Farm-machinery dealers keep asking us for a small battery-powered multirotor drone that sprays crops. They want to sell it and hire it out to growers with terraces, field corners and wet plots that a tractor can't reach. The grower flies it by radio two or three metres above the crop and mends it in his own yard. We'd build 120 a year, and I'd like each to cost us no more than €3,000, with tooling spread over the first two years and without transmitter or charger.

It has to carry 5 litres of ordinary water-based spray and hover with a full tank for 0.16 hours (about nine and a half minutes) on no more than 1,750 W. It must run on 22.2 V six-cell packs, because the dealers already charge those. The pilot should be able to set the flow between 0.6 and 1.1 litres a minute in flight, and one pass should cover at least 3 m. Keep it under 1.9 m across with the rotors turning. Packed, it must go into a 900 x 800 x 700 mm space in a pickup, without tools. With battery and empty tank it should weigh no more than 10.5 kg, so one person can lift it. The tank's outlet has to take a G1/4 fitting, which the dealers stock.

People will land it badly, one side first, so count on three times its full weight. If a motor quits with the tank full, it should come down upright. It lives in spray mist and dust, and somebody will spill while filling, which mustn't reach the electronics. We have machining, sheet-metal, welding, printing and electronics under our own roof, plus the usual outside suppliers for castings, mouldings, forgings, extrusions, composites, springs and finishing.

# The design

**What five litres asks of the aircraft**

The liquid weighs 5 kg. My dry budget is 8.4 kg with battery, but aluminium plates and tubes could take it to about 9.5 kg, so I size everything for 14.5 kg, or 142 N. A landing at three times that weight puts 427 N on one skid. The liquid leaves during flight, so the tank hangs centrally under the rotors, where emptying it does not shift the balance sideways.

**Six rotors inside 1.9 m**

Four rotors of up to 750 mm would fit the width and hover on less power. If one stops, though, its opposite must stop too, and the two left on one line cannot hold the aircraft level. With six, stopping a failed rotor's opposite leaves four that balance in lift and torque: 4 x 45 N = 180 N against 142 N. Eight would do better but need two more motors, controllers and arms, which the price argues against.

I choose six 508 mm propellers on a 1,140 mm circle. Neighbouring motors are 570 mm apart, so 62 mm remains between tips.

**Torque and current**

Full thrust is 6 x 45 = 270 N, 1.9 times the full weight. The motor gives 300 rpm/V, or 0.032 N m per ampere. That makes 0.7 N m at 22 A and 1.27 N m at the controller's 40 A limit; I estimate that hover needs 0.64 N m, so its heating needs a test. Two 698 bearings carry each shaft, and a circlip under the lower one takes the thrust.

Stator, winding and magnets are a bought kit. We turn base, bell and shaft, so the shaft can carry a left- or right-hand M6 stud. The drive then tightens each propeller hub, yet a hand can spin it off.

**A closed box for the arm roots**

At full thrust each arm puts 45 N x 417 mm / 39.2 mm = 480 N into each centre plate. Two plates on pillars alone would rack under unequal thrust. I bond six tabbed panels between them to make a box, which also shelters the boards. The plates are 1.2 mm 6061, laser-cut, with 38 mm between them. Carbon plate and tube would save weight, but the limit may not need it, and aluminium costs less and accepts pressed-in nuts and posts.

The arms are 25 x 0.8 mm aluminium tube. The weakest section is the locating-screw hole in the root clamp: 45 N x 357 mm over about 321 mm³ gives 50 MPa. Three times that at the hole's edge is about 150 MPa, below the 240 MPa yield, but repeated full thrust there needs a fatigue test.

**Arms that fold by thumb**

Arms that folded sideways would cross each other round the small frame. These fold down beside the tank. The pivot lies 12 mm below the tube's axis, so thrust presses a stop screw against the fork: 45 N x 392 mm / 24 mm = 735 N. The 5 mm hardened pin sees about 19 MPa in double shear and up to 280 MPa in bending. The latch carries only the arm's weight, so it can be a small sprung hook. Disc springs squeeze nylon washers to give an estimated 1.3 N m of friction, which lets the arm down gently.

Hanging plumb, two of the arms would pass the undercarriage's side rails with 1 mm to spare, which scatter in welding and mounting can use up. A slanted bar under each fork therefore stops its arm at 89 degrees, which adds 4 mm at the rails, 240 mm below the pivots.

Fork, socket, latch and motor mount are milled from 6061. At 720 of each a year they need no casting tools, and their bores would need machining anyway.

**From filler to nozzle**

The tank is rotationally moulded HDPE, 315 mm across and 115 mm deep, with a 2.5 mm wall. Blow moulding would cycle faster, but 120 tanks a year would not repay its tool. The frame covers the tank, so the filler neck rises through a well sealed into both plates and open below. A spill runs down over the tank.

A bought 24 V diaphragm pump hangs on rubber bushes under a 3 mm carrier plate. A board chops its current to set the flow. Each tip passes 0.6 l/min at 3 bar. Two give 0.49 l/min at 0.5 bar, where the drip valves open, and 1.30 l/min at 3.5 bar.

The nozzle tips are 1.26 m apart on two booms. A 485 mm boom pivoted 193 mm above the floor cannot fold down, and a side rail blocks it from folding up. It therefore swings level, 60 degrees each way, against an estimated 1.8 N m of friction, and gives way if it hits something.

**Legs for a one-sided landing**

Two hoops bent from 16 x 1.2 mm tube are welded to the skids. With 213 N on each of two legs and a 108.5 mm lever to the saddle, the tube sees 23.1 N m / 192 mm³ = 120 MPa. The skid has a vent hole inside each weld, where heat has softened it, and sees 213 N x 54 mm / 158 mm³ = 73 MPa there. The hole's edge sees about three times that, past the roughly 115 MPa yield of welded 6061. A landing on one corner alone would double both, which takes the leg to its yield. So leg and skid need thicker tube before release.

**Battery, leads and radio**

The 16 Ah pack lies under two straps on top, clear of the filler. Its anti-spark plug is the only hard isolation. Heavy leads pass under a printed hood to the power board, the plus lead through a 175 A fuse. Hover draws about 79 A; full thrust draws 240 A for seconds, which the fuse must tolerate. It can't protect a single arm: the controllers' current limits don't stop a short in a lead or in a controller, and the lead could burn before 175 A opens. So each arm's plus lead starts at its own 40 A fuse on the power board, which carries 13 A in hover and 40 A, its rating, for those seconds. A blown one has to be unsoldered, with the controller tray lifted off. Each arm's power pair and signal lead run through fork, socket and tube, with slack in the frame for folding. Plus and minus bullet plugs differ in size. The metal box would screen the receiver, so its antenna hangs below the lower plate.

**Building and mending**

Motors and arms are built first. Forks, boards and undercarriage go on the lower plate, then panels, well and upper plate close the box. Arms go in next, with their plugs reached through the hatch, then tank, pump, booms, mast, battery and propellers.

The hatch opens on eight screws. The saddle screws are reached through plugged holes in the upper plate, with the battery off. Replacing the undercarriage also means removing pump carrier and tank.

**Check against the brief**

- 5 litres: to be tested; I estimate 5.4 litres to the brim.
- 0.16 h at 1,750 W: to be tested. It uses 280 Wh of the pack's 355 Wh.
- 22.2 V packs: met, one six-cell pack.
- Flow: to be tested. The tips pass 0.49 to 1.30 l/min, but 1.1 l/min needs 2.5 bar, and the pump is rated only for its open flow and its top pressure, so we need its curve at 22.2 V first.
- 3 m swath: to be tested.
- Width: met, 1,648 mm over the propeller tips against 1,900.
- Packed size: met, about 800 x 675 x 598 mm with all arms folded, booms swung and propellers off, against 900 x 800 x 700 mm; the propellers stack in the 125 mm left beside it. With propellers on, only every second arm folds.
- No tools to pack: met; latches, booms and hubs move by hand.
- Mass: not shown, a budget of 8.4 kg that aluminium may take to about 9.5 kg, against 10.5 kg; the parts' weights must be added up, and the first one gets weighed.
- G1/4 outlet: met, in the sump cap.
- Landing: open. With thicker legs and skids, to be tested, above all the welds and latches.
- One motor out: to be tested. Lift suffices, but the four rotors left cannot set heading and tilt along the stopped arms separately, so it may turn as it comes down.
- Spills, mist and dust: open, and to be tested once sealed. The motors rely on varnish and bearing shields. Hatch, hood and forks have no seals in the model yet, and must get them.
- Mending in the yard: open. The soldered arm fuses must become plug-in ones.
- €3,000: not costed; parts, labour and tooling must be priced. Aluminium instead of carbon, the rotomoulded tank, the printed hood and well, and six arms instead of eight serve it.

design.py (build123d, millimetres) builds the pieces and their assembly, and ends with product, the parts list, where each made piece names the folder of its shop programs. Its other words: bodies: what moves as one, the first standing still; joins: how the copies of a body hold; joints: a tree, each at 0 in the pose drawn; stops: copies that meet at the end of a range; springs: their two ends; cables: drawn only; order: each copy with the way it comes from, and how far; show: about six seconds of the product at work; carries: the load of its use; yearly: how many are made in a year; spec: the ratings, loads, sizes and flows of such a product; drives: what moves each axis; tools: tool points with their payload; balances: it walks, flies, swims or balances. Part 1 of 3:

FILE: design.py
"""Six-rotor crop sprayer with a 5 litre tank. The skids run along y, the booms along x, and the front is -y."""
import math

from build123d import *


# ---- Screw holes
CLEAR = {2.5: 2.9, 3: 3.4, 4: 4.5, 5: 5.5}
PITCH = {2.5: 0.45, 3: 0.5, 4: 0.7, 5: 0.8, 6: 1}
CLINCH_HOLE = 4.2  # for M3 self-clinching nuts and standoffs
LEAD_IN = 0.4  # chamfer on sleeves
EDGE_BREAK = 0.25  # on the outlines, windows and access holes of the large plates
G14_D, G14_PITCH, G14_L = 13.16, 1.337, 7  # G1/4 pipe thread, ISO 228
DISC, DISC_CONE, DISC_SQUEEZE = (5.2, 10, 0.5), 0.25, 0.19  # disc spring DIN 2093 A 10; a nested pair presses with 650 N
DISC_PAIR = 2 * DISC[2] + DISC_CONE - DISC_SQUEEZE

# ---- Centre frame
ARM_ANGLES = [0, 60, 120, 180, 240, 300]
GAP_ANGLES = [a + 30 for a in ARM_ANGLES]
MOTOR_R, ARM_Z = 570, 472
PLATE_T, PANEL_T, PLATE_GAP = 1.2, 1, 38  # plates and panels are bonded into a closed box
DECK_Z, ROOF_Z = ARM_Z - PLATE_GAP / 2, ARM_Z + PLATE_GAP / 2  # the plates' inner faces
BELLY_Z, TOP_Z = DECK_Z - PLATE_T, ROOF_Z + PLATE_T  # and their outer ones
PLATE_R, PLATE_TIP, PLATE_CORNER = 166, 23, 6  # outline
PANEL_R, PANEL_W, FRONT_ANGLE, REAR_ANGLE = 149, 130, 270, 90
SIDE_ANGLES = [a for a in GAP_ANGLES if a not in (FRONT_ANGLE, REAR_ANGLE)]
TAB_XS, TAB_W, TAB_PLAY = [-48, 0, 48], 16, 0.2
HATCH_SIDE, HATCH_LAP, HATCH_CORNER = [(26, 92), (80, -12), (80, -46), (40, -122)], 5, 10  # the right half of the line that its screws stand on
HATCH_POSTS, HATCH_NUTS = [(58, 30), HATCH_SIDE[3]], [HATCH_SIDE[0], HATCH_SIDE[2]]  # nuts take the screws where leads pass below
SPACER_D, SPACER_TAP = 6, 8
FILLER_R, FILLER_ANGLE = 108, 27
WELL_BORE, WELL_D, WELL_PLAY, WELL_LIP, WELL_COLLAR = 70, 73, 0.4, 1.5, (77, 2)  # it walls the filler off from the electronics
GROMMET, PUCK_LEAD_X = (5, 8, 12, 1.8), 43  # grommet: bore, hole, flange and its thickness
ACCESS_HOLE, GROMMET_SKIN = GROMMET[1], 0.8  # over each saddle screw: it passes driver and screw, and a blind grommet shuts it
ANTENNA_AT, ANTENNA, ANTENNA_NUT = (-128, -55), (7, 17), 6  # size and length, and its coupling nut's; it hangs under the frame, whose metal would screen it
SMA_D, SMA_PITCH, SMA_AF, SMA_FLAT, SMA_PLAY = 6.35, 0.706, 8, 2.7, 0.2  # SMA, IEC 61169-15: 1/4-36 UNS; a flat keeps the socket from turning in its hole
SMA_L, SMA_MATE, SMA_FLANGE, SMA_NUT, SMA_SLEEVE, COAX_D = 8, 4.5, 2, 1.8, (4, 9), 1.8  # the sleeve is crimped on RG178
LAMP_X, LAMP = -33, (25, 8, 25)
PUMP_PLUG_X, PUMP_SOCKET_SCREW = 14, 12.5  # XT60E panel socket
XT60, XT60_PITCH = (15.5, 8.2), 7.2

# ---- Arm root: x outward and z up from the pivot
FOLD_R, FOLD_DROP, FOLD_RANGE = 178, 12, 89  # a degree short of plumb, which keeps the arms off the side rails
FOLD_Z = ARM_Z - FOLD_DROP
FORK_W, FORK_GAP, FORK_BACK, FORK_FRONT = 35, 21, -36, PLATE_R - FOLD_R
PIVOT_D, PIVOT_PLAY, PIVOT_L, PIVOT_THREAD, PIVOT_WASHER = 5, 0.04, 37, 10, (5.3, 10, 1)
PIVOT_COLLAR, PIVOT_HEAD = (10.2, 7.5), (16, 1.5)  # the collar slides in the near cheek and squeezes the tongue against the far one
KEY_X, KEY_PIN, KEY_IN, KEY_NOTCH = -7.5, (2, 8), 5, 2.3  # a pin in the head's notch keeps the pivot pin from turning
FORK_LOW, FORK_TOP, BRIDGE_Z = DECK_Z - FOLD_Z, ROOF_Z - FOLD_Z, 22
FORK_SCREWS = [(x, y) for x in (-32, -18) for y in (-14, 14)]
FORK_TAP, FORK_EAR = 8, 4.5
CHIN_BACK, CHIN_KNEE, CHIN_TOP, CHIN_LOW = FORK_FRONT + 0.5, -14, -17, -25  # the bar that stops the folded arm
FORK_WINDOW = (-19, 12, 26, 14, 5)  # centre, length, height and corner
TONGUE_W, TONGUE_R, TONGUE_FRONT, HEEL_Z, RIDGE = FORK_GAP - 2 * PIVOT_WASHER[2], 6, 8, (20, 27), (4, 36)
HEEL_X, STOP_Z, STOP_L, STOP_TAP = FORK_FRONT + 0.5, 24, 8, 9.5  # the stop screw sets the latch's play, and is reached with the arm folded
CABLE_BORE, SOCKET_BUSH, MOUNT_BUSH, MOTOR_BUSH, BUSH_PLAY = 13, 22, 8, 5, 0.1  # and the lengths of the cable bushes
SLACK_R, SLACK, SLACK_SIDES = 102, 35, [-1, 1, 1, -1, 1, 1]  # each arm's leads bow aside, clear of the well and the battery's leads
ARM_D, ARM_WALL = 25, 0.8
SEAT_D, CROWN_W, CROWN_Z = ARM_D + 0.1, 5, 15  # the crown gives the locating screw its thread
SLEEVE_D, RIB_W, RIB_FILLET, EAR_DROP, EAR_L = 29, 14, 6.5, 22, 10  # the same clamp at both ends of the tube
PINCH_DROP, PINCH_SEAT, PINCH_BORE, EAR_FILLET = 17.5, 6, 6, 5.5
SLIT_W, SLIT_SAW, SLIT_DROP, SLIT_IN = 2, 50, 34, 14  # the saw's size, and where its centre stops
SOCKET_END, SOCKET_FLOOR, LOCATOR_BACK, LOCATOR_M, ARM_LOCATOR_D = 45, 11, 10, 2.5, 2.7
LATCH_X, LATCH_Z, LATCH_RANGE, LATCH_PIN, LATCH_TIGHT, LATCH_TAIL = -7, 36, 18, 4, 0.02, -21
LATCH_W, LATCH_FILLET, FORK_RELIEF = 20.6, 2.6, 3.2
SPRING_X, SPRING_D, SPRING_WIRE, SPRING_COILS, SPRING_FREE = -21, 5, 0.6, 12, 22
SPRING_LOW, SPRING_HIGH, SPRING_ROOM = 25, 42.5, 6.5

# ---- Motor mount: from the motor's axis at the height of the arm's
MOUNT_D, MOUNT_H, MOUNT_WALL, MOUNT_ROOF, COVER_T = 62, 30, 1.5, 2.5, 1.5
MOUNT_LOW = COVER_T - MOUNT_H / 2
NECK_X, NECK_W, MOUNT_END, MOUNT_FLOOR, MOUNT_RIB, MOUNT_BORE = -36, 30, -75, -35, 15, 20
COVER_SCREW_R, COVER_BOSS, COVER_TAP, POCKET_CORNER = 27.5, 3.5, 6.5, 4.5
DIAGONALS = [45, 135, 225, 315]
ESC, BULLET_Z, BULLET_SLEEVE, BULLET_L = (36, 25, 12), 8.5, 5.5, 8
BULLETS = {1: 4, -1: 3.5}  # side and size of the plus and the minus plug, which can't be crossed and pass the cable bushes
ARM_START = FOLD_R + SOCKET_FLOOR
ARM_L = MOTOR_R + MOUNT_FLOOR - ARM_START

# ---- Motor: z from the face that stands on the mount
MOTOR_Z = ARM_Z + MOUNT_H / 2
MOTOR_D, MOTOR_H, HUB_D, BELL_TOP, HUB_TOP = 64, 32, 28, 38, 47
FLANGE_T, BASE_HUB, STATOR_SEAT, BASE_PILOT = 2.5, (35.5, 6), (27, 11), (23, 1.5)
MOTOR_PCD, PHASE_R, PHASE_HOLE = 30, 24, 10
VENT_R, VENT_W, VENT_ARC, VENT_ANGLES = 24.5, 8, 32, [90, 180, 270]  # the same slots in cover, mount and base
BEARING, BEARING_TOP, SHOULDER_D = (8, 19, 6), 26, 16  # 698
BEARING_TIGHT, BEARING_PLAY = 0.01, 0.02  # the outer rings are pressed in; the shaft slips through the inner ones and is bonded
STATOR_D, STATOR_BORE, STATOR_H, TEETH, MAGNETS, AIR_GAP = 56, 24, 12, 12, 14, 0.4
RING_LOW, RING_TOP, RING_BORE = 3.5, 27, 62
MAGNET_W, MAGNET_T = 9, 1.2  # behind the magnets the ring's iron is thickened inward, to carry their flux
BELL_UNDER, BELL_SPIGOT, BELL_BORE, BELL_VENTS = 29.5, 24.5, 59, (6, 22, 12)  # vents: count, radius, size
SHAFT_LOW, SHAFT_STEP, SHAFT_TOP, COLLAR_D, SHAFT_TIGHT = -2.5, 37, 58, 10.5, 0.025
HUB_M, HUB_RELIEF = 6, (4.6, 1.5)  # left-handed under the clockwise propellers, so that the drive tightens every hub
GRUB_Z, FLAT_W, FLAT_DEPTH, CLIP_GROOVE = 34.5, 4, 0.5, (7.6, 0.9)  # groove for DIN 471 8
PROP_D, PROP_HUB, PROP_BORE, PROP_SCREW = 508, (26, 6), 4, 6  # 4 bore, two M3 at 12
PROP_CAP, PROP_CAP_BORE, BLADE_ANGLE = (24, 3, 1.5), 4.2, 32
BLADE = [  # radius, chord, thickness, angle, lift; the pitch is 10 inch
    (9, 17, 4.6, 0, 0), (21, 19, 4.6, 3, 0), (36, 31, 4.4, 16, 2), (52, 44, 4.2, 21, 4), (72, 50, 4, 22, 5), (110, 48, 3.4, 19, 6),
    (160, 39, 2.7, 14, 7), (205, 29, 2, 11, 8), (236, 20, 1.4, 10, 9), (PROP_D / 2, 10, 0.8, 9, 10)]

# ---- Undercarriage
LEG_D, LEG_WALL, HOOP_Y, HOOP_X, HOOP_BEND, COPE_LAND = 16, 1.2, 105, 128, 32, 3
SKID_X, SKID_L, WELD_VENT = 209, 400, 3
FOOT_D, FOOT_L, FOOT_EDGE = 35, 82, 7
SKID_Z, HOOP_Z = FOOT_D / 2, BELLY_Z - LEG_D / 2
SPLAY = math.degrees(math.atan2(SKID_X - HOOP_X, HOOP_Z - SKID_Z))
RAIL_D, RAIL_Z, RAIL_SHORT = 12, 220, 6
RAIL_BOLT_Y, RAIL_FLAT, RAIL_BORE, RAIL_VENT_Y = 14, (46, 2), (9, 68), 36  # flat: length, depth; bore: size, depth
RAIL_X = SKID_X - (RAIL_Z - SKID_Z) * math.tan(math.radians(SPLAY))
SADDLE_X, SADDLE_T, SADDLE_SCREW, SADDLE_LOW, SADDLE_GAP, SADDLE_TAP, SADDLE_POST, POST_TAP = 96, 9, 12, -12, 0.3, 9.5, 8.6, 8

# ---- Tank: z from the flat under the sump
TANK_Z, TANK_D, TANK_H, TANK_WALL = 308, 315, 115, 2.5
BOWL_R, SUMP_R, TANK_TAPER, TANK_EDGE = 203, 36, 1, 9  # the underside is part of a sphere
BOWL_CREASE = (TANK_D - TANK_TAPER) / 2
BOWL_H = math.sqrt(BOWL_R**2 - SUMP_R**2) - math.sqrt(BOWL_R**2 - BOWL_CREASE**2)
PARTING_Z, TANK_ROUND, TANK_DRAFT = 90, 6, 3  # the mould parts just above the notches
LUG_Z, NOTCH_W, NOTCH_EDGE, LUG_HOLE, LUG_SLEEVE, LUG_BORE = 83, 22, 3, 8.4, 6.5, 4.3  # the sleeves' play takes up the moulding's scatter
LUG_FLANGE, TANK_WASHER = (14, 1), (4.3, 12, 1)
TROUGH_X, TROUGH_W, TROUGH_FRONT, TROUGH_DEPTH, TROUGH_FALL, TROUGH_DRAFT = 33, 44, -120, 16, 1, 10  # they stiffen the top, and drain over the rear rim
NECK_D, NECK_PITCH, NECK_H, NECK_BORE, NECK_HOLE, NECK_FLANGE, NECK_RELIEF = 56, 3, 20, 46, 50, 2, (51.5, 4.5)  # M56 x 3
FILLER_H, FILLER_HOLE, FILLER_BORE = 56, 60, 56  # the filler's neck rises through the frame, and its cap's fin stands just above it
CAP_D, CAP_TOP, CAP_EDGE, CAP_DEPTH, CAP_RELIEF = 64, 3, 1.5, 19, (57, 5)
CAP_VENT, CAP_VENT_Y = 5, 14  # seat of the relief valve
CAP_GRIP = (56, 7, 12)  # the fin that the hand turns it by
GASKET_T, GASKET_SQUEEZE, NECK_MOUTH = 3, 0.35, 2.5  # 40 Shore A on a narrow lip, so that a hand can tighten it
SUMP_BOSS, STRAINER = (22, 10), (18, 18, 5)  # strainer: size, height, thread's length
CAP_LIFT = GASKET_T - GASKET_SQUEEZE  # from a neck's lip to its cap's inside
SUMP_CAP_Z = TANK_Z - NECK_H - CAP_LIFT
OUTLET_SEAT_Z, OUTLET_DROP = SUMP_CAP_Z - CAP_TOP - SUMP_BOSS[1], 22
HOSE_D, HOSE_BORE, HOSE_IN = 8, 5, 18.5  # 8 x 5 push-in tube

# ---- Pump and carrier
CARRIER_T, CARRIER_W, CARRIER_END, CARRIER_SLOT = 3, 44, 176, 6  # the ends stay clear of the folded arms, and the slots take up the weldment's scatter
CARRIER_Z = RAIL_Z - RAIL_D / 2 + RAIL_FLAT[1] - CARRIER_T
PUMP_Z, PUMP_D, PUMP_HEAD, PUMP_END, PUMP_LEAD_Z = 167, 50, (-64, -22), 71, 11
PUMP_FEET, PUMP_FOOT_Z, PUMP_FOOT_T = [(x, y) for x in (-8, 52) for y in (-30, 30)], 32, 6
PORT_X, PORT_Y, PORT_Z, FITTING_H = -46, 27, 12, 21
BUSH_D, BUSH_H = 14, CARRIER_Z - PUMP_Z - PUMP_FOOT_Z - PUMP_FOOT_T
TEE_X, TEE_Y, TEE_D, TEE_REACH, TEE_LUG, TEE_TAB = 22, -44, 15, 23.5, 10, 16  # it leaves the sump cap room to come off
TEE_Z = CARRIER_Z + CARRIER_T + TEE_D / 2

# ---- Booms
SWING_X, SWING_RANGE, BOOM_RISE, NOZZLE_X = 137, 60, 7, 485
BOOM_D, BOOM_WALL, BOOM_START, BOOM_PAST = 16, 0.8, 25, 12
ROOT_D, ROOT_H, ROOT_CAP_T, ROOT_SCREWS, ROOT_TAP = 34, 14, 5, [(-10, -7), (-10, 7)], 8
ROOT_EDGE, SWING_BORE = 2, 5.1
ROOT_PIN_X, ROOT_PIN, ROOT_PIN_IN, CAP_KEY = -13.6, (3, 10), 6, (3.3, 3.3)  # the pin keeps cap and bolt from turning with the boom
FRICTION = (5.3, 15, 1.2)
KNUCKLE_D, KNUCKLE_T, KNUCKLE_FLAT, KNUCKLE_END, KNUCKLE_FILLET = 20, 10, 21.5, 55, 3
SKIRT_H = KNUCKLE_T + FRICTION[2]
SWING_Z = CARRIER_Z - ROOT_H - FRICTION[2] - KNUCKLE_T / 2
KNOB_D, KNOB_L, KNOB_UP, KNOB_EDGE, KNOB_SEAT = 36, 32, 3, 7, 7
STEM_D, STEM_TOP, STEM_SCREW_Z, BOSS_D, BOSS_LOW = 10, -13, -19, 20, -25
KNOB_SCREW_ZS = [14, STEM_SCREW_Z]  # one pinches the boom, one passes through the nozzle's stem
NOZZLE_D, INLET_Z, INLET_X, VALVE_Z, VALVE_X, NOZZLE_LOW, TIP_LOW = 16, -33, -42, -62, -22, -88, -104

# ---- Battery and electronics
BATTERY, PAD_T = (76, 190, 61), 2
HATCH_Z = TOP_Z + PANEL_T
SHELF_L, SHELF_POST, SHELF_POST_H, SHELF_WINDOWS = 160, 44, 4, [(-61, 22), (0, 68), (61, 22)]  # windows: middle, length
SHELF_Z = TOP_Z + SHELF_POST_H
BATTERY_Z = SHELF_Z + PLATE_T + PAD_T
STRAP_Y, STRAP_W, STRAP_T = 62, 20, 1.5
MAIN_ANGLE, MAIN_R, MAIN_LEAD_D = 210, 133, 8  # 6 AWG
QS10, QS10_L, QS10_PITCH, QS10_GROOVE = (32, 16), 22, 16, (5, 2, 1.2)  # groove: place, width, depth
HOOD_BACK, HOOD_FRONT, HOOD_WALL, HOOD_PLAY, HOOD_EAR = -32, 10, 2.2, 0.2, (4, 23, 3)  # ear: place and height
HOOD_WAY, HOOD_LIP = (-18, 19, 29), (1.5, 2.5)  # the leads' way through the roof: middle, length, width; the lip that lines it
FUSE_R, FUSE_SLANT, FUSE_PITCH, FUSE_STRIP, FUSE_BODY = 39, 22, 30, (41, 12, 0.8), (16, 12, 8)  # MIDI fuse link, ISO 8820-5
ARM_FUSE, ARM_FUSE_R = (10, 3, 3), 32  # one lies on the power board before the plus pin of each arm's socket
TERMINAL, TERMINAL_POST, TERMINAL_TAP, TERMINAL_PINS = (13, 13, 4), (12, 12), 11, (5, 2.54, 1.5)  # pins: a row's count, pitch, hole
LUG_PALM, LUG_BARREL, LUG_REACH = (12, 2), (7.5, 5.5, 11), 24  # ring terminal 16 mm2, M6
CONTACT_WASHER = (6.1, 12, 1.2)  # NF E 25-511 Z, M6, pressed flat; it keeps a terminal tight as its faces settle
BUZZER_AT, BUZZER = (-59, -80), (36, 12, 24)
MAST_Y, MAST_D, MAST_TOP, MAST_FOOT, MAST_BOSS, MAST_SCREW, MAST_SEAT = 124, 5, 587, (25, 5), (13, 18), 9, 4
MAST_BORE, MAST_GRUB_Z, PUCK = MAST_D + 0.1, 13, (44, 8)
MAST_HEAD_SIDE = [(4, 0), (4, 2), (18, 8.5), (18, 10)]  # radius, height
MAST_HEAD_Z = MAST_TOP - 7
PUCK_Z = MAST_HEAD_Z + MAST_HEAD_SIDE[-1][1]
PDB_T, DRIVER_T, BOARD_POST_H, STANDOFF_H, STANDOFF_STUD, STANDOFF_AF = 2, 1.6, 6, 12, 6, 5.5
BOARD_Z = BELLY_Z + BOARD_POST_H
PDB_TOP, DRIVER_TOP = BOARD_Z + PDB_T, BOARD_Z + DRIVER_T
PDB_AF, PDB_CORNER, PDB_SCREW_R, PDB_SCREW_ANGLES, XT60_R = 110, 20, 50, [30, 150, 270], 41
PDB_TAB, PDB_TAB_SCREW, PDB_PUMP, PDB_SENSE = (84, 56), 79, (330, 50), (90, 50)  # the terminals' tab: reach, width; plugs: angle, radius
DRIVER_Y, DRIVER, DRIVER_SCREWS = -92, (62, 44), [(x, y) for x in (-26, 26) for y in (-17, 17)]
DRIVER_IN, DRIVER_OUT, DRIVER_PWM = (14, 16), (14, -16), (-14, 17)
TRAY_Z, TRAY_T, DAMPER_T, CONTROLLER = PDB_TOP + STANDOFF_H, 2, 3, (32, 46, 13)
RECEIVER_Y, RECEIVER = 92, (26, 44, 14)
TIE_ZS, PUMP_LEAD_D, ARM_LEAD_D = [400, 292], 5, 3.4  # 14 AWG in the arms

UP = (Align.CENTER, Align.CENTER, Align.MIN)
DOWN = (Align.CENTER, Align.CENTER, Align.MAX)
X, Y, Z = Vector(1, 0, 0), Vector(0, 1, 0), Vector(0, 0, 1)


def polar(radius, angle):
    return radius * math.cos(math.radians(angle)), radius * math.sin(math.radians(angle))


def turned(spots, angle):
    return [tuple(Vector(spot).rotate(Axis.Z, angle))[:2] for spot in spots]


def both_sides(spots):
    return [(s * x, y) for x, y in spots for s in (1, -1)]


def aim(at, way):
    """A place whose z axis points that way."""
    return Plane(origin=at, z_dir=way).location


def rod(at, way, d, length, mode=Mode.ADD):
    with Locations(aim(at, way)):
        Cylinder(d / 2, length, align=UP, mode=mode)


def hole(at, way, d, depth):
    rod(at, way, d, depth, Mode.SUBTRACT)


def tapped(at, way, m, depth):
    """A blind thread, with its core hole three pitches deeper."""
    hole(at, way, m, depth)
    hole(at, way, m - PITCH[m], depth + 3 * PITCH[m])


def section(*corners):
    """Half a section, as radius and height, to revolve about z."""
    with BuildSketch(Plane.XZ) as half:
        Polygon(*corners, align=None)
    return half.sketch


def make_ring(bore, outside, height, edge=0):
    with BuildPart() as ring:
        Cylinder(outside / 2, height, align=UP)
        if edge:
            chamfer(ring.edges().filter_by(GeomType.CIRCLE), edge)
        Hole(bore / 2)
    return ring.part


# ================================================================ Centre frame
FORK_HOLES = [spot for a in ARM_ANGLES for spot in turned([(FOLD_R + x, y) for x, y in FORK_SCREWS], a)]
SPACER_HOLES, HATCH_NUT_HOLES = both_sides(HATCH_POSTS), both_sides(HATCH_NUTS)
HANGERS = [(x, y) for y in (-HOOP_Y, HOOP_Y) for x in (-SADDLE_X, SADDLE_X)]
SADDLE_HOLES = [(x, y + s) for x, y in HANGERS for s in (-SADDLE_SCREW, SADDLE_SCREW)]
PDB_HOLES, PDB_TAB_HOLE = [polar(PDB_SCREW_R, a) for a in PDB_SCREW_ANGLES], polar(PDB_TAB_SCREW, MAIN_ANGLE)
DRIVER_HOLES = [(x, DRIVER_Y + y) for x, y in DRIVER_SCREWS]
BOARD_HOLES = [*PDB_HOLES, PDB_TAB_HOLE, *DRIVER_HOLES]
MAST_HOLES = [(x, MAST_Y) for x in (-MAST_SCREW, MAST_SCREW)]
HOOD_HOLES = turned([(MAIN_R + HOOD_EAR[0], s * HOOD_EAR[1]) for s in (-1, 1)], MAIN_ANGLE)
SHELF_HOLES = both_sides([(SHELF_POST, -SHELF_POST), (SHELF_POST, SHELF_POST)])
SPRING_HOLES = [polar(FOLD_R + SPRING_X, a) for a in ARM_ANGLES]
FILLER = polar(FILLER_R, FILLER_ANGLE)


def plate_outline():
    """Six blunt corners for the arms, the filler's well, and the slots for the panels' tabs."""
    with BuildSketch() as plate:
        Polygon(*[Vector(PLATE_R, y).rotate(Axis.Z, a) for a in ARM_ANGLES for y in (-PLATE_TIP, PLATE_TIP)], align=None)
        fillet(plate.vertices(), PLATE_CORNER)
        with Locations(FILLER):
            Circle((WELL_D + WELL_PLAY) / 2, mode=Mode.SUBTRACT)
        with PolarLocations(PANEL_R, len(GAP_ANGLES), GAP_ANGLES[0]):
            with Locations(*[(0, y) for y in TAB_XS]):
                SlotCenterToCenter(TAB_W, PANEL_T + TAB_PLAY, rotation=90, mode=Mode.SUBTRACT)
    return plate.sketch


def hatch_plan(lap):
    """The hatch, or with a negative lap the opening under it."""
    with BuildSketch() as plan:
        Polygon(*HATCH_SIDE[::-1], *[(-x, y) for x, y in HATCH_SIDE], align=None)
        offset(amount=lap)
        if lap < 0:
            fillet(plan.vertices(), HATCH_CORNER)
    return plan.sketch


def hood_way(grown):
    with BuildSketch() as way:
        with Locations((HOOD_WAY[0], 0)):
            RectangleRounded(HOOD_WAY[1] + 2 * grown, HOOD_WAY[2] + 2 * grown, 1 + grown)
    return way.sketch


def sma_plan(play):
    """The antenna socket's thread with its flat, or with play the hole for it."""
    with BuildSketch() as plan:
        Circle((SMA_D + play) / 2)
        with Locations((SMA_FLAT + play / 2, 0)):
            Rectangle(SMA_D, SMA_D, align=(Align.MIN, Align.CENTER), mode=Mode.SUBTRACT)
    return plan.sketch


def make_lower_plate():
    with BuildPart() as plate:
        extrude(plate_outline(), PLATE_T)
        with Locations(*FORK_HOLES, *SPACER_HOLES, *SADDLE_HOLES):
            Hole(CLEAR[3] / 2)
        with Locations(*BOARD_HOLES):
            Hole(CLINCH_HOLE / 2)
        extrude(Pos(ANTENNA_AT) * sma_plan(SMA_PLAY), PLATE_T, mode=Mode.SUBTRACT)
    return plate.part


def make_upper_plate():
    with BuildPart() as plate:
        extrude(plate_outline(), PLATE_T)
        extrude(hatch_plan(-HATCH_LAP), PLATE_T, mode=Mode.SUBTRACT)
        extrude(Rot(0, 0, MAIN_ANGLE) * Pos(MAIN_R, 0) * hood_way(HOOD_LIP[0] + HOOD_PLAY), PLATE_T, mode=Mode.SUBTRACT)
        with Locations(*FORK_HOLES, *SPACER_HOLES, *MAST_HOLES):
            Hole(CLEAR[3] / 2)
        with Locations(*HATCH_NUT_HOLES, *HOOD_HOLES):
            Hole(CLINCH_HOLE / 2)
        with Locations(*SPRING_HOLES):
            Hole(SPRING_ROOM / 2)
        with Locations(*SADDLE_HOLES):
            Hole(ACCESS_HOLE / 2)
    return plate.part


def make_hatch():
    with BuildPart() as hatch:
        extrude(hatch_plan(HATCH_LAP), PANEL_T)
        with Locations(*SPACER_HOLES, *HATCH_NUT_HOLES):
            Hole(CLEAR[3] / 2)
        with Locations(*SHELF_HOLES):
            Hole(CLINCH_HOLE / 2)
    return hatch.part


def panel_plan():
    with BuildSketch() as plan:
        Rectangle(PANEL_W, PLATE_GAP)
        with Locations(*[(x, 0) for x in TAB_XS]):
            RectangleRounded(TAB_W, PLATE_GAP + 2 * PLATE_T, 0.5)
    return plan.sketch


def make_side_panel():
    with BuildPart() as panel:
        extrude(panel_plan(), PANEL_T)
    return panel.part


def make_rear_panel():
    with BuildPart() as panel:
        extrude(panel_plan(), PANEL_T)
        with Locations((-PUCK_LEAD_X, 0)):
            Hole(GROMMET[1] / 2)
    return panel.part


def make_front_panel():
    with BuildPart() as panel:
        extrude(panel_plan(), PANEL_T)
        with BuildSketch():
            with Locations((PUMP_PLUG_X, 0)):
                RectangleRounded(XT60[1] + 1.2, XT60[0] + 1.2, 1.6)
        extrude(amount=PANEL_T, mode=Mode.SUBTRACT)
        with Locations((PUMP_PLUG_X, -PUMP_SOCKET_SCREW), (PUMP_PLUG_X, PUMP_SOCKET_SCREW)):
            Hole(CLEAR[2.5] / 2)
        with Locations((LAMP_X, 0)):
            Hole(3)
    return panel.part


def make_filler_well():
    """Sealed into both plates, and open below, so that a spill runs off over the tank; z from the collar's seat on the lower plate."""
    bore, r, (collar, high) = WELL_BORE / 2, WELL_D / 2, WELL_COLLAR
    low, top = -PLATE_T - WELL_LIP, PLATE_GAP + PLATE_T + WELL_LIP
    with BuildPart() as well:
        revolve(section((bore, low), (r - LEAD_IN, low), (r, low + LEAD_IN), (r, 0), (collar / 2, 0), (collar / 2, high), (r, high), (r, top - LEAD_IN), (r - LEAD_IN, top), (bore, top)), Axis.Z)
    return well.part


def make_spacer():
    with BuildPart() as spacer:
        Cylinder(SPACER_D / 2, PLATE_GAP, align=UP)
        tapped((0, 0, 0), Z, 3, SPACER_TAP)
        tapped((0, 0, PLATE_GAP), -Z, 3, SPACER_TAP)
    return spacer.part


# ================================================================ Arm root
def fork_side():
    """A cheek: round about the pivot, rising to the ear of the latch pin, and dropping to the chin."""
    fold = math.radians(FOLD_RANGE)
    chin = lambda z: -(TONGUE_R + z * math.cos(fold)) / math.sin(fold)  # its front lies against the folded arm's underside
    with BuildSketch() as side:
        with BuildLine():
            nose = CenterArc((0, 0), -FORK_LOW, -50, 65)
            ear = CenterArc((LATCH_X, LATCH_Z), FORK_EAR, 15, 165)
            Line(nose @ 1, ear @ 0)
            Polyline(ear @ 1, (LATCH_X - FORK_EAR, FORK_TOP), (FORK_BACK, FORK_TOP), (FORK_BACK, FORK_LOW), (CHIN_BACK, FORK_LOW), (CHIN_BACK, CHIN_LOW),
                     (chin(CHIN_LOW), CHIN_LOW), (chin(CHIN_KNEE), CHIN_KNEE), nose @ 0)
        make_face()
        fillet(side.vertices().sort_by_distance((-TONGUE_R, CHIN_KNEE))[0], RIB_FILLET)
        with Locations(FORK_WINDOW[:2]):
            RectangleRounded(*FORK_WINDOW[2:], mode=Mode.SUBTRACT)
    return side.sketch


def fork_mouth():
    """The room for the socket's tongue, seen from above, with the cutter's reliefs beside the stop face."""
    with BuildSketch() as mouth:
        with Locations((FORK_FRONT, 0)):
            Rectangle(30, FORK_GAP, align=(Align.MIN, Align.CENTER))
            with GridLocations(0, FORK_GAP - 2 * FORK_RELIEF, 1, 2):
                Circle(FORK_RELIEF)
    return mouth.sketch


def fork_channel():
    """The way for the tongue and the leads, between chin and bridge, seen from the front."""
    with BuildSketch() as channel:
        with Locations((0, (CHIN_TOP + BRIDGE_Z) / 2)):
            RectangleRounded(FORK_GAP, BRIDGE_Z - CHIN_TOP, RIB_FILLET)
    return channel.sketch


def make_arm_fork():
    with BuildPart() as fork:
        extrude(Plane.XZ * fork_side(), FORK_W / 2, both=True)
        extrude(Plane.YZ * fork_channel(), 50, both=True, mode=Mode.SUBTRACT)
        extrude(Plane.XY.offset(BRIDGE_Z - RIB_FILLET) * fork_mouth(), 30, mode=Mode.SUBTRACT)
        hole((0, -FORK_W / 2, 0), Y, PIVOT_D, FORK_W)
        hole((0, -FORK_W / 2, 0), Y, PIVOT_COLLAR[0], FORK_W / 2)
        hole((KEY_X, -FORK_W / 2, 0), Y, KEY_PIN[0], KEY_IN)
        hole((LATCH_X, -FORK_W / 2, LATCH_Z), Y, LATCH_PIN - LATCH_TIGHT, FORK_W)
        hole((SPRING_X, 0, FORK_TOP), -Z, SPRING_D + 1, FORK_TOP - SPRING_LOW)
        for x, y in FORK_SCREWS:
            tapped((x, y, FORK_TOP), -Z, 3, FORK_TAP)
            tapped((x, y, FORK_LOW), Z, 3, FORK_TAP)
    return fork.part


def sleeve_end():
    """A tube clamp seen from its end: the sleeve with its crown, and the rib under it that takes the pinch screw."""
    tangent = math.degrees(math.atan2(CROWN_Z, CROWN_W / 2) - math.acos(SLEEVE_D / 2 / math.hypot(CROWN_Z, CROWN_W / 2)))
    with BuildSketch() as end:
        with BuildLine():
            ring = CenterArc((0, 0), SLEEVE_D / 2, 180 - tangent, 180 + 2 * tangent)
            Polyline(ring @ 1, (CROWN_W / 2, CROWN_Z), (-CROWN_W / 2, CROWN_Z), ring @ 0)
        make_face()
        Rectangle(RIB_W, EAR_DROP, align=(Align.CENTER, Align.MAX))
        fillet(end.vertices().filter_by(lambda v: -SLEEVE_D / 2 < v.Y < -1), RIB_FILLET)
        fillet(end.vertices().group_by(Axis.Y)[0], 2)
    return end.sketch


def rib_relief(mouth, way, top):
    """What is milled off the rib behind the ear, seen from the side."""
    with BuildSketch() as relief:
        with Locations((mouth - way * (EAR_L + 25), top - 10)):
            RectangleRounded(50, 20, EAR_FILLET)
    return relief.sketch


def tube_clamp(root, mouth, floor, rib, z):
    """The clamp along x from root to mouth, its axis at height z; behind the ear the rib ends at rib below the axis."""
    way = math.copysign(1, mouth - root)
    with BuildPart() as clamp:
        extrude(Plane.YZ.offset(root) * Pos(0, z) * sleeve_end(), mouth - root)
        extrude(Plane.XZ * rib_relief(mouth, way, z - rib), SLEEVE_D, both=True, mode=Mode.SUBTRACT)
        with Locations(aim((mouth, 0, z), -way * X)):
            Cylinder(SEAT_D / 2, abs(mouth - floor), align=UP, mode=Mode.SUBTRACT)
            Cone(SEAT_D / 2 + 0.5, SEAT_D / 2, 0.5, align=UP, mode=Mode.SUBTRACT)
        with BuildSketch(Plane.XZ):
            with Locations((mouth, z - SLIT_DROP)):
                SlotCenterToCenter(2 * SLIT_IN, SLIT_SAW)
        extrude(amount=SLIT_W / 2, both=True, mode=Mode.SUBTRACT)
        pinch = Vector(mouth - way * EAR_L / 2, 0, z - PINCH_DROP)
        hole(pinch + Y * PINCH_SEAT, Y, PINCH_BORE, SLEEVE_D)
        hole(pinch, Y, CLEAR[3], SLEEVE_D)
        hole(pinch, -Y, 3, SLEEVE_D)
        hole((mouth - way * LOCATOR_BACK, 0, z), Z, LOCATOR_M, SLEEVE_D)
    return clamp.part


def tongue_side():
    """Round about the pivot; the screw in the heel bears on the fork's bridge, and the latch hooks over the ridge."""
    with BuildSketch() as side:
        with BuildLine():
            eye = CenterArc((0, 0), TONGUE_R, 163, 107)
            Polyline(eye @ 1, (TONGUE_FRONT, -TONGUE_R), (TONGUE_FRONT, RIDGE[1]), RIDGE, (HEEL_X, HEEL_Z[1]), (HEEL_X, HEEL_Z[0]), eye @ 0)
        make_face()
        fillet(side.vertices().sort_by_distance(eye @ 0)[0], RIB_FILLET)
    return side.sketch


def make_arm_socket():
    clamp = tube_clamp(TONGUE_FRONT, SOCKET_END, SOCKET_FLOOR, FOLD_DROP + TONGUE_R, FOLD_DROP)
    with BuildPart() as socket:
        extrude(Plane.XZ * tongue_side(), TONGUE_W / 2, both=True)
        add(clamp)
        hole((SOCKET_FLOOR, 0, FOLD_DROP), -X, CABLE_BORE, 30)
        hole((0, -TONGUE_W / 2, 0), Y, PIVOT_D, TONGUE_W)
        tapped((HEEL_X, 0, STOP_Z), X, 4, STOP_TAP)
    return socket.part


def latch_side():
    """From its pin: the heel that rests on the upper plate's edge, the hook, the nose, and the thumb tail.
    The ridge pulls on the hook level with the pin, so the arm's weight can't open it."""
    heel, hook = FORK_FRONT - LATCH_X, TONGUE_FRONT - LATCH_X
    inside = [(heel, 0.2), (10, LATCH_FILLET), (hook, LATCH_FILLET)]
    blunt = [(30, -5.5), (30, -2), (LATCH_TAIL, 13.5)]
    tail = (TOP_Z - FOLD_Z - LATCH_Z - polar(LATCH_TAIL, LATCH_RANGE)[1]) / math.cos(math.radians(LATCH_RANGE))  # opened, it lands on the upper plate
    with BuildSketch() as side:
        Polygon((LATCH_TAIL, tail), inside[0], (heel, -4.6), (1, -4.6), *inside[1:], (hook, -3), (18, -3), *blunt[:2], (17, 6.5), (0, 7), blunt[2], align=None)
        at = lambda spots: [v for v in side.vertices() if any(math.dist((v.X, v.Y), p) < 0.01 for p in spots)]
        fillet(at(inside), LATCH_FILLET)
        fillet(at([(18, -3), (17, 6.5), (0, 7)]), 8)
        fillet(at(blunt), 1.5)
    return side.sketch


def make_arm_latch():
    with BuildPart() as latch:
        extrude(Plane.XZ * latch_side(), LATCH_W / 2, both=True)
        hole((0, -LATCH_W / 2, 0), Y, LATCH_PIN + 0.1, LATCH_W)
        hole((SPRING_X - LATCH_X, 0, SPRING_HIGH - LATCH_Z), -Z, SPRING_ROOM, 10)
    return latch.part


PIVOT_TOP = PIVOT_COLLAR[1] + PIVOT_HEAD[1]


def make_pivot_pin():
    """z from the collar's face. Its nut and disc springs set a friction of 1.3 N m, which lets the arm down gently and keeps it folded."""
    r, collar, head, under = (PIVOT_D - PIVOT_PLAY) / 2, (PIVOT_COLLAR[0] - PIVOT_PLAY) / 2, PIVOT_HEAD[0] / 2, PIVOT_COLLAR[1]
    major, run_out = PIVOT_D / 2, PIVOT_THREAD - PIVOT_L
    with BuildPart() as pin:
        revolve(section((0, -PIVOT_L), (major - 0.8, -PIVOT_L), (major, 0.8 - PIVOT_L), (major, run_out), (r, run_out), (r, 0), (collar - LEAD_IN, 0), (collar, LEAD_IN), (collar, under), (head, under),
                        (head, PIVOT_TOP - 0.5), (head - 0.5, PIVOT_TOP), (0, PIVOT_TOP)), Axis.Z)
        hole((KEY_X, 0, under), Z, KEY_NOTCH, PIVOT_HEAD[1])
    return pin.part


def make_latch_spring():
    return make_ring(SPRING_D - 2 * SPRING_WIRE, SPRING_D, SPRING_HIGH - SPRING_LOW)


# ================================================================ Arm
ARM_LOCATORS = [SOCKET_END - LOCATOR_BACK - SOCKET_FLOOR, ARM_L + MOUNT_END + LOCATOR_BACK - MOUNT_FLOOR]
MOTOR_HOLES = [polar(MOTOR_PCD / 2, a) for a in DIAGONALS]
COVER_HOLES = [polar(COVER_SCREW_R, a) for a in DIAGONALS]


def make_arm_tube():
    with BuildPart() as tube:
        rod((0, 0, 0), X, ARM_D, ARM_L)
        hole((0, 0, 0), X, ARM_D - 2 * ARM_WALL, ARM_L)
        for x in ARM_LOCATORS:  # the locating screws keep the motor upright
            hole((x, 0, 0), Z, ARM_LOCATOR_D, ARM_D)
    return tube.part


def vent_plan(angles):
    """Air comes in through the cover, passes the speed controller, rises through mount and base, and leaves by the bell."""
    with BuildSketch() as vents:
        for angle in angles:
            with BuildLine(mode=Mode.PRIVATE):
                middle = CenterArc((0, 0), VENT_R, angle - VENT_ARC / 2, VENT_ARC)
            SlotArc(middle, VENT_W)
    return vents.sketch


def mount_plan():
    with BuildSketch() as plan:
        Circle(MOUNT_D / 2)
        Rectangle(-NECK_X, NECK_W, align=(Align.MAX, Align.CENTER))
        fillet(plan.vertices().filter_by(lambda v: NECK_X + 1 < v.X < -1), RIB_FILLET)
    return plan.sketch


def mount_pocket():
    with BuildSketch() as pocket:
        Circle(MOUNT_D / 2 - MOUNT_WALL)
        with Locations(*COVER_HOLES):
            Circle(COVER_BOSS, mode=Mode.SUBTRACT)
        fillet(pocket.vertices().filter_by(lambda v: abs(v.Y) > 1 and math.hypot(v.X, v.Y) > COVER_SCREW_R), POCKET_CORNER)
    return pocket.sketch


def make_motor_mount():
    clamp = tube_clamp(NECK_X, MOUNT_END, NECK_X, MOUNT_RIB, 0)
    with BuildPart() as mount:
        extrude(Plane.XY.offset(MOUNT_LOW) * mount_plan(), MOUNT_H - COVER_T)
        add(clamp)
        extrude(Plane.XY.offset(MOUNT_LOW) * mount_pocket(), MOUNT_H - COVER_T - MOUNT_ROOF, mode=Mode.SUBTRACT)
        hole((MOUNT_FLOOR, 0, 0), -X, SEAT_D, 2)
        hole((MOUNT_FLOOR, 0, 0), X, MOUNT_BORE, 12)
        hole((0, 0, 0), Z, BASE_PILOT[0], MOUNT_H)
        hole((PHASE_R, 0, 0), Z, PHASE_HOLE, MOUNT_H)
        extrude(Plane.XY.offset(MOUNT_H / 2 - MOUNT_ROOF) * vent_plan(VENT_ANGLES), MOUNT_ROOF, dir=Z, mode=Mode.SUBTRACT)
        for x, y in MOTOR_HOLES:
            hole((x, y, 0), Z, CLEAR[3], MOUNT_H)
        for x, y in COVER_HOLES:
            tapped((x, y, MOUNT_LOW), Z, 2.5, COVER_TAP)
    return mount.part


def cover_plan():
    vents = vent_plan([0, *VENT_ANGLES])
    with BuildSketch() as plan:
        Circle(MOUNT_D / 2)
        with Locations(*COVER_HOLES):
            Circle(CLEAR[2.5] / 2, mode=Mode.SUBTRACT)
        add(vents, mode=Mode.SUBTRACT)
    return plan.sketch


def make_mount_cover():
    with BuildPart() as cover:
        extrude(cover_plan(), COVER_T)
    return cover.part


def make_speed_controller():
    with BuildPart() as esc:
        Box(*ESC, align=UP)
        fillet(esc.edges().filter_by(Axis.X).group_by(Axis.Z)[-1], 3)
        for side, d in BULLETS.items():
            hole((-ESC[0] / 2, side * XT60_PITCH / 2, BULLET_Z), X, d, BULLET_L)
    return esc.part


def make_bullet(d):
    """z from the socket's mouth."""
    with BuildPart() as plug:
        Cylinder(d / 2, BULLET_L, align=DOWN)
        chamfer(plug.edges().sort_by(Axis.Z)[0], 0.8)
        Cylinder(BULLET_SLEEVE / 2, BULLET_L, align=UP)
    return plug.part


# ================================================================ Motor
BELL_HOLES = [polar(BELL_VENTS[1], 360 / BELL_VENTS[0] * k) for k in range(BELL_VENTS[0])]
PILOT_R, YOKE_R, HOUSING_R = BASE_PILOT[0] / 2 - 0.025, STATOR_BORE / 2 - 0.025, (BEARING[1] - BEARING_TIGHT) / 2
BASE_UNDERSIDE = [(PILOT_R - LEAD_IN, -BASE_PILOT[1]), (PILOT_R, LEAD_IN - BASE_PILOT[1]), (PILOT_R, 0)]
BASE_OUTSIDE = [(MOUNT_D / 2, 0), (MOUNT_D / 2, FLANGE_T), (BASE_HUB[0] / 2, FLANGE_T), (BASE_HUB[0] / 2, BASE_HUB[1]), (STATOR_SEAT[0] / 2, BASE_HUB[1]),
                (STATOR_SEAT[0] / 2, STATOR_SEAT[1]), (YOKE_R, STATOR_SEAT[1]), (YOKE_R, BEARING_TOP - 0.5), (YOKE_R - 0.5, BEARING_TOP)]
UPPER_SEAT, LOWER_SEAT = ([(HOUSING_R + LEAD_IN, mouth), (HOUSING_R, mouth + way * LEAD_IN), (HOUSING_R, floor), (SHOULDER_D / 2, floor)]
                          for mouth, way, floor in ((BEARING_TOP, -1, BEARING_TOP - BEARING[2]), (-BASE_PILOT[1], 1, BEARING[2])))


def make_motor_base():
    with BuildPart() as base:
        revolve(section(*BASE_UNDERSIDE, *BASE_OUTSIDE, *UPPER_SEAT, *LOWER_SEAT[::-1]), Axis.Z)
        with Locations(*MOTOR_HOLES):
            Cylinder(1.5, BASE_HUB[1], align=UP, mode=Mode.SUBTRACT)
        hole((PHASE_R, 0, 0), Z, PHASE_HOLE, FLANGE_T)
        extrude(vent_plan(VENT_ANGLES), FLANGE_T, dir=Z, mode=Mode.SUBTRACT)
    return base.part


def make_bearing_inner():
    return make_ring(BEARING[0], 11.5, BEARING[2])


def make_bearing_outer():
    return make_ring(12, BEARING[1], BEARING[2])


def make_stator():
    """Twelve teeth on a yoke; z from the stack's underside."""
    with BuildPart() as stator:
        with BuildSketch():
            Circle(STATOR_D / 2)
            Circle(STATOR_D / 2 - 1.5, mode=Mode.SUBTRACT)
            with PolarLocations(STATOR_D / 2, TEETH, 180 / TEETH):
                Rectangle(6, 2.5, mode=Mode.SUBTRACT)
            with PolarLocations(20.5, TEETH):
                Rectangle(13, 3.5)
            Circle(15)
            Circle(STATOR_BORE / 2, mode=Mode.SUBTRACT)
        extrude(amount=STATOR_H)
    return stator.part


def make_winding():
    """A coil round each tooth, and the ring of leads that links them."""
    with BuildPart() as coil:
        with BuildSketch(Plane.YZ.offset(16.5)):
            with Locations((0, STATOR_H / 2)):
                RectangleRounded(8, STATOR_H + 6, 3)
                Rectangle(3.5, STATOR_H, mode=Mode.SUBTRACT)
        extrude(amount=9.5)
    with BuildPart() as winding:
        with PolarLocations(0, TEETH):
            add(coil.part)
        with Locations((0, 0, -2.4)):
            add(make_ring(30, 35, 1.8))
    return winding.part


def make_magnet_ring():
    face = STATOR_D / 2 + AIR_GAP
    with BuildPart() as ring:
        with Locations((0, 0, RING_LOW)):
            add(make_ring(RING_BORE, MOTOR_D, RING_TOP - RING_LOW))
        with BuildSketch(Plane.XY.offset(STATOR_SEAT[1] - 0.5)):
            Circle(MOTOR_D / 2)
            Circle(face + MAGNET_T, mode=Mode.SUBTRACT)
            with PolarLocations(face + MAGNET_T / 2, MAGNETS):
                Rectangle(2 * MAGNET_T, MAGNET_W)
            Circle(face, mode=Mode.SUBTRACT)
        extrude(amount=STATOR_H + 1)
    return ring.part

BELL_OUTSIDE = [(RING_BORE / 2 - 0.425, BELL_SPIGOT), (RING_BORE / 2 - 0.025, BELL_SPIGOT + 0.4), (RING_BORE / 2 - 0.025, RING_TOP), (MOTOR_D / 2, RING_TOP), (MOTOR_D / 2, MOTOR_H - 1.5),
                (MOTOR_D / 2 - 1.5, MOTOR_H), (HUB_D / 2, MOTOR_H), (HUB_D / 2, BELL_TOP - LEAD_IN), (HUB_D / 2 - LEAD_IN, BELL_TOP)]
BELL_INSIDE = [(BEARING[0] / 2, BELL_TOP), (BEARING[0] / 2, BELL_UNDER + 0.3), (BEARING[0] / 2 + 0.3, BELL_UNDER), (BELL_BORE / 2, BELL_UNDER), (BELL_BORE / 2, BELL_SPIGOT)]


def make_motor_bell():
    with BuildPart() as bell:
        revolve(section(*BELL_OUTSIDE, *BELL_INSIDE), Axis.Z)
        with Locations(*BELL_HOLES):
            Hole(BELL_VENTS[2] / 2)
        hole((0, 0, GRUB_Z), Y, 3, HUB_D / 2)
    return bell.part


STUD_LOW, STUD_TOP = SHAFT_STEP + HUB_RELIEF[1], HUB_TOP - 0.2


def make_motor_shaft():
    seat, press, pilot, groove = (BEARING[0] - BEARING_PLAY) / 2, (BEARING[0] + SHAFT_TIGHT) / 2, PROP_BORE / 2 - 0.025, CLIP_GROOVE[0] / 2
    stud, relief = HUB_M / 2, HUB_RELIEF[0] / 2
    with BuildPart() as shaft:
        revolve(section((0, SHAFT_LOW), (seat - 0.5, SHAFT_LOW), (seat, SHAFT_LOW + 0.5), (seat, -CLIP_GROOVE[1]), (groove, -CLIP_GROOVE[1]), (groove, 0), (seat, 0),
                        (seat, BEARING_TOP), (COLLAR_D / 2, BEARING_TOP), (COLLAR_D / 2, BELL_UNDER), (press, BELL_UNDER), (press, SHAFT_STEP - LEAD_IN), (press - LEAD_IN, SHAFT_STEP),
                        (relief, SHAFT_STEP), (relief, STUD_LOW), (stud, STUD_LOW), (stud, STUD_TOP - 0.6), (stud - 0.6, STUD_TOP),
                        (pilot, STUD_TOP), (pilot, SHAFT_TOP - 0.5), (pilot - 0.5, SHAFT_TOP), (0, SHAFT_TOP)), Axis.Z)
        with Locations((0, BEARING[0] / 2 - FLAT_DEPTH, GRUB_Z)):  # the grub screw's flat
            Box(BEARING[0], 2, FLAT_W, align=(Align.CENTER, Align.MIN, Align.CENTER), mode=Mode.SUBTRACT)
    return shaft.part


HUB_H = HUB_TOP - BELL_TOP


def make_propeller_hub():
    """It stays screwed to its propeller, and spins off the shaft by hand before the arms are folded together."""
    with BuildPart() as hub:
        Cylinder(HUB_D / 2, HUB_H, align=UP)
        chamfer(hub.edges().sort_by(Axis.Z)[-1], 1)
        chamfer(hub.edges().sort_by(Axis.Z)[0], LEAD_IN)
        Hole(HUB_M / 2)
        with Locations((-PROP_SCREW, 0), (PROP_SCREW, 0)):
            Hole(1.5)
    return hub.part


def blade_section(radius, chord, thickness, angle, lift):
    """A cambered section whose leading edge is toward +y."""
    shape = [(0.5, 0), (0.42, 0.36), (0.2, 0.6), (-0.15, 0.5), (-0.42, 0.16), (-0.5, -0.05), (-0.42, -0.16), (-0.15, -0.26), (0.2, -0.4), (0.42, -0.3)]
    points = [Vector(radius, u * chord, v * thickness).rotate(Axis.X, angle) + Z * (lift + PROP_HUB[1] / 2) for u, v in shape]
    return Face(Wire([Edge.make_spline(points, periodic=True, parameters=list(range(len(points) + 1)))]))


def make_propeller(clockwise):
    with BuildPart() as blade:
        loft([blade_section(*row) for row in BLADE])
        if clockwise:
            mirror(about=Plane.XZ, mode=Mode.REPLACE)
    with BuildPart() as propeller:
        Cylinder(PROP_HUB[0] / 2, PROP_HUB[1], align=UP)
        with PolarLocations(0, 2):
            add(blade.part)
        Hole(PROP_BORE / 2)
        with Locations((-PROP_SCREW, 0), (PROP_SCREW, 0)):
            Hole(1.6)
    return propeller.part


def make_propeller_cap():
    with BuildPart() as cap:
        Cylinder(PROP_CAP[0] / 2, PROP_CAP[1], align=UP)
        chamfer(cap.edges().sort_by(Axis.Z)[-1], PROP_CAP[2])
        Hole(PROP_CAP_BORE / 2)
        with Locations((-PROP_SCREW, 0), (PROP_SCREW, 0)):
            Hole(CLEAR[3] / 2)
    return cap.part


# ================================================================ Undercarriage
LEG_WAY = Vector(0, 0, 1).rotate(Axis.Y, -SPLAY)  # up the right leg
HOOP_FOOT = Vector(SKID_X, 0, SKID_Z - HOOP_Z) + LEG_WAY * COPE_LAND


def make_leg_hoop():
    """Two legs bent from one tube; the origin is the middle of the top."""
    with BuildPart() as hoop:
        with BuildLine() as path:
            FilletPolyline(HOOP_FOOT, (HOOP_X, 0, 0), (-HOOP_X, 0, 0), (-HOOP_FOOT.X, 0, HOOP_FOOT.Z), radius=HOOP_BEND)
        with BuildSketch(Plane(HOOP_FOOT, x_dir=Y, z_dir=LEG_WAY)):
            Circle(LEG_D / 2)
            Circle(LEG_D / 2 - LEG_WALL, mode=Mode.SUBTRACT)
        sweep(path=path.line)
        for x in (-SKID_X, SKID_X):  # notched to the skids
            hole((x, -LEG_D, SKID_Z - HOOP_Z), Y, LEG_D, 2 * LEG_D)
    return hoop.part


def make_skid():
    with BuildPart() as skid:
        rod((0, -SKID_L / 2, 0), Y, LEG_D, SKID_L)
        hole((0, -SKID_L / 2, 0), Y, LEG_D - 2 * LEG_WALL, SKID_L)
        for y in (-HOOP_Y, HOOP_Y):  # they vent the legs while these are welded
            hole((0, y, 0), Z, WELD_VENT, LEG_D)
    return skid.part


def make_side_rail():
    """Solid where the carrier is bolted to it, and bored thin where it is welded to the legs."""
    half = HOOP_Y - RAIL_SHORT
    with BuildPart() as rail:
        rod((0, -half, 0), Y, RAIL_D, 2 * half)
        with Locations((0, 0, RAIL_FLAT[1] - RAIL_D / 2)):
            Box(RAIL_D, *RAIL_FLAT, align=DOWN, mode=Mode.SUBTRACT)
        for s in (-1, 1):
            hole((0, s * half, 0), -s * Y, *RAIL_BORE)
            hole(Y * s * HOOP_Y - LEG_WAY * RAIL_D, LEG_WAY, LEG_D, 2 * RAIL_D)
            hole((0, s * RAIL_BOLT_Y, -RAIL_D), Z, 4, 2 * RAIL_D)
            hole((0, s * RAIL_VENT_Y, 0), -Z, WELD_VENT, RAIL_D)
    return rail.part


def make_foot_sleeve():
    with BuildPart() as foot:
        rod((0, 0, 0), Y, FOOT_D, FOOT_L)
        fillet(foot.edges().filter_by(GeomType.CIRCLE), FOOT_EDGE)
        hole((0, 0, 0), Y, LEG_D, FOOT_L)
    return foot.part


SADDLE_TOP, POST_LOW = LEG_D / 2 - SADDLE_GAP, TANK_Z + TANK_H + LUG_FLANGE[1] - HOOP_Z


def make_leg_saddle():
    """It draws the hoop against the lower plate, and its post carries the tank; the origin is on the tube's axis."""
    with BuildPart() as saddle:
        with BuildSketch(Plane.XY.offset(SADDLE_LOW)):
            SlotCenterToCenter(2 * SADDLE_SCREW, SADDLE_T, rotation=90)
        extrude(amount=SADDLE_TOP - SADDLE_LOW)
        rod((0, 0, POST_LOW), Z, SADDLE_POST, SADDLE_LOW - POST_LOW)
        with BuildSketch(Plane.YZ):
            with Locations((0, LEG_D / 2)):
                SlotCenterToCenter(LEG_D, LEG_D, rotation=90)
        extrude(amount=SADDLE_T, both=True, mode=Mode.SUBTRACT)
        for y in (-SADDLE_SCREW, SADDLE_SCREW):
            tapped((0, y, SADDLE_TOP), -Z, 3, SADDLE_TAP)
        tapped((0, 0, POST_LOW), Z, 4, POST_TAP)
    return saddle.part


# ================================================================ Tank
def tank_bowl(inset):
    """The bowl, or with inset the room in it."""
    with BuildPart() as bowl:
        with BuildSketch(Plane.XZ) as half:
            with BuildLine():
                under = RadiusArc((SUMP_R, 0), (BOWL_CREASE, BOWL_H), -BOWL_R)
                Polyline(under @ 1, (TANK_D / 2, PARTING_Z), (TANK_D / 2 - TANK_TAPER, TANK_H), (-10, TANK_H), (-10, 0), under @ 0)
            make_face()
            fillet(half.vertices().filter_by(lambda v: SUMP_R + 1 < v.X <= BOWL_CREASE + 0.1), TANK_EDGE)
            if inset:
                offset(amount=-inset)
            split(bisect_by=Plane.YZ)
        revolve(axis=Axis.Z)
    return bowl.part


def tank_core(length, width, height, draft, edge, grown):
    """A rounded boss of the mould, with its crown on z = 0, that widens upward; or that boss with a wall grown on it."""
    spread = 2 * grown * math.tan(math.radians(45 - draft / 2))
    with BuildPart() as core:
        with BuildSketch(Plane.XY.offset(-grown)):
            SlotCenterToCenter(length, width + spread)
        extrude(amount=height, taper=-draft)
        fillet(core.edges().group_by(Axis.Z)[0], edge + grown)
    return core.part


def tank_dents(grown):
    """The notches under the four lugs, and the two troughs."""
    notch = Pos(math.hypot(SADDLE_X, HOOP_Y) + 15, 0, LUG_Z) * Rot(180, 0, 0) * tank_core(30, NOTCH_W, LUG_Z, TANK_DRAFT, NOTCH_EDGE, grown)
    trough = Rot(-TROUGH_FALL, 0, 0) * Pos(0, TROUGH_FRONT + (TROUGH_W + TANK_D) / 2) * Rot(0, 0, 90) * tank_core(TANK_D, TROUGH_W, 2 * TROUGH_DEPTH, TROUGH_DRAFT, TANK_ROUND, grown)
    return [Rot(0, 0, math.degrees(math.atan2(y, x))) * notch for x, y in HANGERS], [Pos(x, 0, TANK_H - TROUGH_DEPTH) * trough for x in (-TROUGH_X, TROUGH_X)]


def lug_pin(grown):
    """Two tapered pins of the mould, which meet at its parting."""
    r, low, high = LUG_HOLE / 2 + grown, LUG_Z - 1, TANK_H + 1
    flare = lambda z: r + abs(z - PARTING_Z) * math.tan(math.radians(TANK_DRAFT))
    with BuildPart() as pin:
        revolve(section((0, low), (flare(low), low), (r, PARTING_Z), (flare(high), high), (0, high)), Axis.Z)
    return pin.part


def tank_body(inset=0):
    bowl, (notches, troughs), pin = tank_bowl(inset), tank_dents(inset), lug_pin(inset)
    with BuildPart() as body:
        add(bowl)
        add(notches + troughs, mode=Mode.SUBTRACT)
        fillet(body.edges(Select.NEW), TANK_ROUND - inset)
        for x, y in HANGERS:
            add(Pos(x, y) * pin, mode=Mode.SUBTRACT)
            if inset:  # the melt rounds the roots of the lug's tube
                fillet(body.edges(Select.NEW), 1)
    return body.part


def make_tank():
    outside, room = tank_body(), tank_body(TANK_WALL)
    with BuildPart() as tank:
        add(outside)
        add(room, mode=Mode.SUBTRACT)
        hole((0, 0, 0), Z, NECK_HOLE, 2 * TANK_WALL)
        hole((*FILLER, TANK_H), -Z, FILLER_HOLE, 2 * TANK_WALL)
    return tank.part


LUG_L = TANK_H - LUG_Z


def make_lug_sleeve():
    """It hangs in the tank by its flange."""
    with BuildPart() as sleeve:
        Cylinder(LUG_SLEEVE / 2, LUG_L, align=UP)
        chamfer(sleeve.edges().sort_by(Axis.Z)[0], LEAD_IN)
        rod((0, 0, LUG_L), Z, *LUG_FLANGE)
        Hole(LUG_BORE / 2)
    return sleeve.part


def neck_outside(height, seat):
    """From the spigot in the tank's hole up to the thread's chamfer."""
    shoulder = height - NECK_H + NECK_FLANGE
    return [(seat / 2 - 0.1, -TANK_WALL), (seat / 2 - 0.1, 0), (CAP_D / 2, 0), (CAP_D / 2, shoulder), (NECK_RELIEF[0] / 2, shoulder),
            (NECK_RELIEF[0] / 2, shoulder + NECK_RELIEF[1]), (NECK_D / 2, shoulder + NECK_RELIEF[1]), (NECK_D / 2, height - 1.5), (NECK_D / 2 - 1.5, height)]


def neck_mouth(height):
    return [(NECK_BORE / 2 + NECK_MOUTH, height), (NECK_BORE / 2, height - NECK_MOUTH)]


FILLER_THROAT = [(FILLER_BORE / 2, -TANK_WALL), (FILLER_BORE / 2, FILLER_H - NECK_H - 5), (NECK_BORE / 2, FILLER_H - NECK_H)]


def make_tank_neck():
    with BuildPart() as neck:
        revolve(section(*neck_outside(NECK_H, NECK_HOLE), *neck_mouth(NECK_H), (NECK_BORE / 2, -TANK_WALL)), Axis.Z)
    return neck.part


def make_filler_neck():
    with BuildPart() as neck:
        revolve(section(*neck_outside(FILLER_H, FILLER_HOLE), *neck_mouth(FILLER_H), *FILLER_THROAT[::-1]), Axis.Z)
    return neck.part


def cap_shell():
    """z from the face that the gasket lies on; the mouth is toward -z."""
    with BuildPart() as cap:
        revolve(section((0, 0), (CAP_RELIEF[0] / 2, 0), (CAP_RELIEF[0] / 2, -CAP_RELIEF[1]), (NECK_D / 2, -CAP_RELIEF[1]), (NECK_D / 2, -CAP_DEPTH), (CAP_D / 2 - 0.5, -CAP_DEPTH),
                        (CAP_D / 2, 0.5 - CAP_DEPTH), (CAP_D / 2, CAP_TOP - CAP_EDGE), (CAP_D / 2 - CAP_EDGE, CAP_TOP), (0, CAP_TOP)), Axis.Z)
    return cap.part


def make_filler_cap():
    shell = cap_shell()
    with BuildPart() as cap:
        add(shell)
        with BuildSketch(Plane.XY.offset(CAP_TOP)):
            Circle(CAP_GRIP[0] / 2)
            Rectangle(CAP_D, CAP_GRIP[1], mode=Mode.INTERSECT)
        extrude(amount=CAP_GRIP[2])
        hole((0, CAP_VENT_Y, 0), Z, CAP_VENT, CAP_TOP)
    return cap.part


def make_relief_valve():
    """It lets air in as the tank empties and out as it warms, and keeps the liquid in; z from the cap's inside."""
    stem = CAP_VENT / 2
    with BuildPart() as valve:
        revolve(section((0.75, -2.5), (stem - 0.5, -2.5), (stem + 0.5, -0.5), (stem + 0.5, 0), (stem, 0), (stem, CAP_TOP), (6, CAP_TOP), (5, CAP_TOP + 2), (0.75, CAP_TOP + 2)), Axis.Z)
    return valve.part
